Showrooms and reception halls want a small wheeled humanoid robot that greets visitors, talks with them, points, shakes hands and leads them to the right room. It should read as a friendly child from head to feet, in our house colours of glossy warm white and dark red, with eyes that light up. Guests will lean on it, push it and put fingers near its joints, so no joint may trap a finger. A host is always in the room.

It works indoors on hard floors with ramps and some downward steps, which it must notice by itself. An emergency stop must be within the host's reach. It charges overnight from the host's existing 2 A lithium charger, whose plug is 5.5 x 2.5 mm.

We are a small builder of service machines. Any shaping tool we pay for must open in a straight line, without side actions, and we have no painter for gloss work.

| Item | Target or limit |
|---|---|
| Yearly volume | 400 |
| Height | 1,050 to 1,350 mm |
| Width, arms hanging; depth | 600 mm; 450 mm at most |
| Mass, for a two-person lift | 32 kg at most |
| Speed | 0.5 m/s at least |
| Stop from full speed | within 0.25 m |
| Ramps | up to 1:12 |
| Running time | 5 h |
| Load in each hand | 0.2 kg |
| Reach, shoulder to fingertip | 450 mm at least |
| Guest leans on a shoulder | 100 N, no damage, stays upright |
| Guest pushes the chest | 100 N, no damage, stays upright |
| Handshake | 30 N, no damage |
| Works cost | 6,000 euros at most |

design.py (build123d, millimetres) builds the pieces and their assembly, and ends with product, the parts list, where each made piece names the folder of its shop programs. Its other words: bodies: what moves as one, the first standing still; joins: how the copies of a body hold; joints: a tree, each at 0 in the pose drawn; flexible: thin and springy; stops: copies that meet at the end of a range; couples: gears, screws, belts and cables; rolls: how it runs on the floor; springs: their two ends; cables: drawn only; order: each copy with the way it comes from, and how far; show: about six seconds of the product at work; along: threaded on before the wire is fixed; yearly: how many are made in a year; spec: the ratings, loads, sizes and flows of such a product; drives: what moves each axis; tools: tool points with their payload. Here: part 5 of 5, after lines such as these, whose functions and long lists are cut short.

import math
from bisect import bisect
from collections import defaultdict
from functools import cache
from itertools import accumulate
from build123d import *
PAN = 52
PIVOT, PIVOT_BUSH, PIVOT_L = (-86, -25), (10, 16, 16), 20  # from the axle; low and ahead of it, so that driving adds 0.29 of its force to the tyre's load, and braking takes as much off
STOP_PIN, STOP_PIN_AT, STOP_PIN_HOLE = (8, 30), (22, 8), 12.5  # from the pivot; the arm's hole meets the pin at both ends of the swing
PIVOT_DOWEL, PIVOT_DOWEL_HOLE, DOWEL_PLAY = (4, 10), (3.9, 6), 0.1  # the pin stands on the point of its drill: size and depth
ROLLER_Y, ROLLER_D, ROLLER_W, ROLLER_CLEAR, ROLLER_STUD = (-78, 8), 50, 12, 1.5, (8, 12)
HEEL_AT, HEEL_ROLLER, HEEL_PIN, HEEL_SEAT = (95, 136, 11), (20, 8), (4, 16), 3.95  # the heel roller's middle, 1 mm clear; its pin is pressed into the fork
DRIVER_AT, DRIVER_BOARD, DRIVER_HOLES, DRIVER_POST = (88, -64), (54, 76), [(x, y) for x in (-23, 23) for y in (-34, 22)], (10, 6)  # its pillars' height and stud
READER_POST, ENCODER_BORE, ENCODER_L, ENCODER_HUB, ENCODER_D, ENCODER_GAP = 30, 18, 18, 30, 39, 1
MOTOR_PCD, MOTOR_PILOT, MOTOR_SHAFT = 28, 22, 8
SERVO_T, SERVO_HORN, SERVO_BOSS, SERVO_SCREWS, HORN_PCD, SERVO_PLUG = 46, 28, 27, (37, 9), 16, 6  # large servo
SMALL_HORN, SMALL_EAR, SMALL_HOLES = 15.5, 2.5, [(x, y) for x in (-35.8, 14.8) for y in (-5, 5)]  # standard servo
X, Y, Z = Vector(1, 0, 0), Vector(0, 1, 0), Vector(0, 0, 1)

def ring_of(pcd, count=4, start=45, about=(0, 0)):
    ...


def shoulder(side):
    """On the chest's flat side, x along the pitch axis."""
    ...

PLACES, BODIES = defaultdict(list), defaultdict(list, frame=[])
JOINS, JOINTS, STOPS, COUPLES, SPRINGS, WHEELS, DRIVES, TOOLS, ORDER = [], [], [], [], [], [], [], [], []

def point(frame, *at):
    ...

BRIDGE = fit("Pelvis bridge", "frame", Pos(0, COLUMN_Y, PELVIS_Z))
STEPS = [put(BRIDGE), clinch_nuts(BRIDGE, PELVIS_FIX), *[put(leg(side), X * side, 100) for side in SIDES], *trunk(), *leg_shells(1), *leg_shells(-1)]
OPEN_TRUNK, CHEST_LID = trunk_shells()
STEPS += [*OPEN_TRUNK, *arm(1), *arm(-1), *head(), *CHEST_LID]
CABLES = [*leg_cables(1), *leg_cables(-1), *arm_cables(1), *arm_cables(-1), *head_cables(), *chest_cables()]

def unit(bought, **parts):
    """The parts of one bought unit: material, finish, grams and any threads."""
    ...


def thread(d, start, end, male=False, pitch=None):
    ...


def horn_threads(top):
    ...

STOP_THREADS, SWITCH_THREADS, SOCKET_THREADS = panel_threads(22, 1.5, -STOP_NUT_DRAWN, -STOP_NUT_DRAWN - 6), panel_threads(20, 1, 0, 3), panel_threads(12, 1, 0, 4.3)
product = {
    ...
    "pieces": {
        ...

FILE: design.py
        **unit("slotted spring pin ISO 13337 6 x 30, light duty, 18 kN", Tube_sleeve=("spring steel", "oiled spring steel", 2.7)),
        **unit("self-adhesive EPDM foam strip 24 x 3, cut to 110", Pack_pad=("foam", "black foam", 1)),
        **{name: {"bought": f"ISO2338 {d}x{length}"} for name, (d, length) in (("Stop pin", STOP_PIN), ("Pivot dowel", PIVOT_DOWEL), ("Heel pin", HEEL_PIN))},
        **unit("hardened dowel pin 4 m6 x 16, steel, ISO 8734", Housing_dowel=("hardened steel, 60 HRC", "ground steel", 1.58)),
        **unit("slotted spring pin ISO 8752 4 x 16, heavy duty, 11.24 kN", Gear_pin=("spring steel", "oiled spring steel", 0.933)),
        **unit("retaining ring for a 20 mm shaft, DIN 471", Circlip=("spring steel", "blackened spring steel", 1.3)),
        **unit("large or penny washer ISO7093 M5, 15 x 1, zinc steel", Axle_washer=("steel", "zinc steel", 1.2)),
        **unit("nylon tube 14 x 1, as a cable bush", Cable_bush=("PA6", "white plastic", 4)),
        **unit("sintered bronze bush 10 x 16 x 16", Pivot_bush=("sintered bronze", "bronze", 13)),
        **unit("fitted socket screw ISO 7379, shank 10 x 20, thread M8", Pivot_screw=("alloy steel 12.9", "blackened steel", 27, thread(8, (0, 0, -PIVOT_L), (0, 0, -PIVOT_L - 13), True))),
        **unit("brass spacer pillar 30 long, tapped M3 at both ends", Reader_post=("brass", "brass", 6, thread(3, (0, 0, 0), (0, 0, 8)), thread(3, (0, 0, READER_POST), (0, 0, READER_POST - 8)))),
        **unit("robot drive wheel 100 x 30, solid rubber tyre, bore 10 with flat, 40 kg", Wheel_hub=("aluminium", "aluminium", 190), Tyre=("rubber", "black rubber", 90)),
        **unit("helical-bevel gear motor 24 V 40 W, 25:1, back-drivable, 120 rpm, 1.5 N m, hollow output 10, with encoder", Wheel_motor=("zinc and steel", "grey zinc steel", 950), Wheel_motor_output=("steel", "steel", 30)),
        **unit("swivel castor 40 mm, plate 40 x 32, polyurethane tread, 25 kg", Castor_plate=("steel", "zinc steel", 30), Castor_fork=("steel", "zinc steel", 35), Castor_wheel=("polyurethane", "grey plastic", 25)),
        **unit("stud roller 50 x 12, polyurethane tread on a ball bearing, M8 stud, 40 kg", Roller_stud=("steel", "zinc steel", 14, thread(8, (0, 0, 0), (0, 0, -ROLLER_STUD[1]), True)), Side_roller=("polyurethane", "black plastic", 45)),
        **unit("guide roller 20 x 8, polyurethane tread on a 624 ball bearing, bore 4, 20 kg", Heel_roller=("polyurethane", "black plastic", 5)),
        **unit("lithium-ion battery pack 7S2P 25.2 V 5 Ah, with protection board, thermistor and 15 A fuse", Battery_pack=("cells in shrink sleeve", "blue plastic", 720)),
        **unit("brass spacer pillar 10 long, M3 stud and M3 hole", Driver_post=("brass", "brass", 2, thread(3, (0, 0, 0), (0, 0, -DRIVER_POST[1]), True), thread(3, (0, 0, DRIVER_POST[0]), (0, 0, 3)))),
        **unit("DC-DC converter module 24 V to 12 V, 15 A, potted", Converter=("aluminium", "aluminium", 85)),
        **unit("braking resistor 10 ohm, 25 W on a metal wall, aluminium housing, with thermal fuse", Braking_resistor=("aluminium", "aluminium", 25)),
        **unit("time-of-flight range sensor 5 V, 2 m, with cover glass", Range_sensor=("ABS", "black plastic", 9)),
        **unit("infrared drop sensor 5 V, triangulating, 20 to 150 mm", Drop_sensor=("ABS", "black plastic", 3)),
        **unit("time-of-flight floor sensor 5 V, 1 m, narrow beam, 100 readings a second", Floor_sensor=("ABS", "black plastic", 3)),
        **unit("self-adhesive membrane ribbon switch 15 x 0.4, 24 V 0.1 A, closes at 2 N, with lead", Bump_switch=("PET", "black plastic", 2)),
        **unit("DC motor 24 V 1 A with 100:1 planetary gearbox, 36 across, 3 N m at 60 rpm, 9 N m momentary", Shoulder_motor=("steel and zinc", "grey zinc steel", 397, *[thread(3, (*spot, 0), (*spot, -7)) for spot in ring_of(MOTOR_PCD)]),
               Shoulder_motor_shaft=("steel C45", "steel", 11)),
        **unit("absolute magnetic ring encoder, SSI, 5 V, 1 mm air gap, for an 18 mm shaft", Encoder_ring=("mild steel S235", "blackened steel", 102, thread(4, (ENCODER_HUB / 2, 0, 14), (ENCODER_BORE / 2, 0, 14))), Encoder_reader=("zinc", "zinc", 32)),
        **unit("RS-485 bus servo 60 x 30, steel gears for 8.5 N m, with idler boss, reports angle and current, 12 V, with a stored current limit of up to 2 A and 5.8 N m", Large_horn=("aluminium", "aluminium", 6, *horn_threads(SERVO_HORN)),
               Large_servo=("aluminium and PA6", "black plastic", 158, thread(5, (0, 0, -SERVO_BOSS), (0, 0, 9 - SERVO_BOSS)),
                            *[thread(3, (SERVO_SCREWS[0], k * SERVO_SCREWS[1], way * SERVO_T / 2), (SERVO_SCREWS[0], k * SERVO_SCREWS[1], way * (SERVO_T / 2 - 6))) for k in (1, -1) for way in (1, -1)])),
        **unit("RS-485 bus servo of standard size, metal gears, 270 deg, reports angle and current, 12 V, limited to 1 A and 2 N m, with disc horn", Small_servo=("PA6", "black plastic", 59), Small_horn=("aluminium", "aluminium", 3, *horn_threads(SMALL_HORN))),
        **unit("single-board computer 85 x 56, 5 V 3 A, with Wi-Fi, three-channel audio amplifier and a 12-way socket for speakers and two inputs", Computer=("FR4", "green", 55)),
        **unit("speaker 40 mm, 4 ohm, 3 W", Speaker=("steel and paper", "black plastic", 28)),
        **unit("USB camera module 5 V, 2 megapixel, with two microphone inputs", Camera=("ABS and glass", "black plastic", 4)),
        **unit("electret microphone 6 mm, with lead", Microphone=("aluminium", "black", 0.3)),
        **unit("infrared presence sensor 5 V", Presence_sensor=("PC", "dark grey plastic", 3)),
        **unit("touch button module 12 mm, 5 V", Touch_button=("PC", "light grey plastic", 3)),
        **unit("emergency stop button 22 mm, 40 mm head, twist release, shallow block with 2 NC", Stop_button=("PA6", "black plastic", 14, STOP_THREADS[0]), Stop_head=("PA6", "red plastic", 14),
               Stop_button_nut=("PA6", "grey plastic", 4, STOP_THREADS[1]), Stop_contacts=("PA6", "grey plastic", 17)),
        **unit("latching push switch 20 mm, 36 V 3 A", Main_switch=("brass", "nickel", 18, SWITCH_THREADS[0]), Switch_button=("brass", "nickel", 4), Main_switch_nut=("brass", "nickel", 4, SWITCH_THREADS[1])),
        **unit("charging jack 5.5 x 2.5 for a 12 mm hole, 30 V 5 A", Charge_socket=("PA6", "black plastic", 2.6, SOCKET_THREADS[0]), Charge_socket_nut=("brass", "nickel", 2, SOCKET_THREADS[1])),
    },
    "bodies": dict(BODIES),
    "joins": JOINS,
    "joints": JOINTS,
    "stops": STOPS,
    "couples": COUPLES,
    "springs": SPRINGS,
    "rolls": {"along": -Y, "wheels": WHEELS},
    "drives": DRIVES,
    "tools": TOOLS,
    # Battery rail: two fused packs, 25.2 V, each through diodes of its own, so that neither charges the other; 25 A fuse, for 15.8 A with every motor at its peak.
    #   A 2 A charger feeds each pack through a 5 A fuse and a silicon diode; 10k hold the empty socket at 0 V. The main switch, on a 3 A fuse, turns on the two logic rails and the relay's coil.
    # Drive rail: 25.2 V, behind a 30 A relay and a soft-starting MOSFET switch in series; each hangs on its own contact of the stop button. It feeds each wheel driver through
    #   a 5 A fuse and 0.75 mm2 (4 A, one gear motor with its encoder), the converter through 10 A and 1 mm2 (5 A), and through 4 A the motion board's two DRV8871 (1.4 A or
    #   8 N m each, one shoulder motor on each). From 31.3 V down to 30.2 a chopper puts the braking resistor across it, on a 3 A slow fuse: 96 W, for 80 from both wheels.
    # Stop: the relay's contact of the button also feeds the wheel drivers' enable inputs, on a third core of their leads, so they short their motors at once and the robot
    #   stands within 0.13 m on the level. The relay falls back on to the braking resistor, which empties the rail; two small relays then short the shoulder motors, and raised arms sink slowly.
    # Servo rail: converter, 12 V, 15 A, for 9.4 A with all eight servos at their limits. Three outlets of the motion board, each 8.5 A with a 5 A slow fuse, feed the RS-485 chains
    #   of left arm and right arm (roll 2 A, elbow 1, wrist 1) and head (pan 1, tilt 0.35). Each servo reports angle and current, and starts from where it stands.
    # Computer rail: regulator on the power board, 5 V, 3 A, ahead of the relay: computer, camera, microphones, and on one plug speakers, presence sensor and touch button.
    # Motion rail: regulator on the motion board, 5 V, 1 A, ahead of the relay: controller, shoulder encoders on SSI, eye board.
    #   The controller reads the packs' voltage, the charge socket (no driving over 15 V) and both sides of the MOSFET, where a welded relay or a shorted MOSFET shows.
    # Foot rails: a regulator on each wheel driver, 5 V, 1 A, behind the relay: its controller, the motor's encoder, and the foot's range, floor, drop and bump sensors.
    #   The driver stops by itself and reports on RS-485; a DRV8874 feeds its motor, and a relay on the enable core shorts it.
    "cables": CABLES,
    "order": ORDER + STEPS,
    "show": [
        {"move": {"roll": 250, "head pan": -PAN}, "seconds": 1.4},
        {"light": True, "move": {"head tilt": -12, "right shoulder pitch": 80, "right shoulder roll": 15, "right elbow": 65, "left elbow": 50}, "seconds": 1.4},
        {"move": {"right wrist": 55, "right shoulder roll": 35, "head tilt": 10}, "seconds": 0.8},
        {"move": {"right wrist": -40, "right shoulder roll": 10, "head tilt": 0}, "seconds": 0.8},
        {"move": {"right shoulder pitch": 0, "right shoulder roll": 0, "right elbow": 0, "right wrist": 0, "left shoulder pitch": 55, "left shoulder roll": 35, "left elbow": 0, "left wrist": 55, "head pan": 0}, "seconds": 1.6},
    ],
    "spec": {"grams": 25000, "volts": 25.2, "run_hours": 5,
             "loads": [{"on": "Left pod back-1", "newtons": 100, "way": -Z, "at": point(shoulder(1), 45, 0, 60)},  # a guest leans on a shoulder
                       {"on": "Right hand back-1", "newtons": 30, "way": Y, "at": TOOLS[1]["at"]},  # shakes its hand
                       {"on": "Chest front-1", "newtons": 100, "way": Y, "at": (0, -85, 756)}]},  # or pushes it away
}
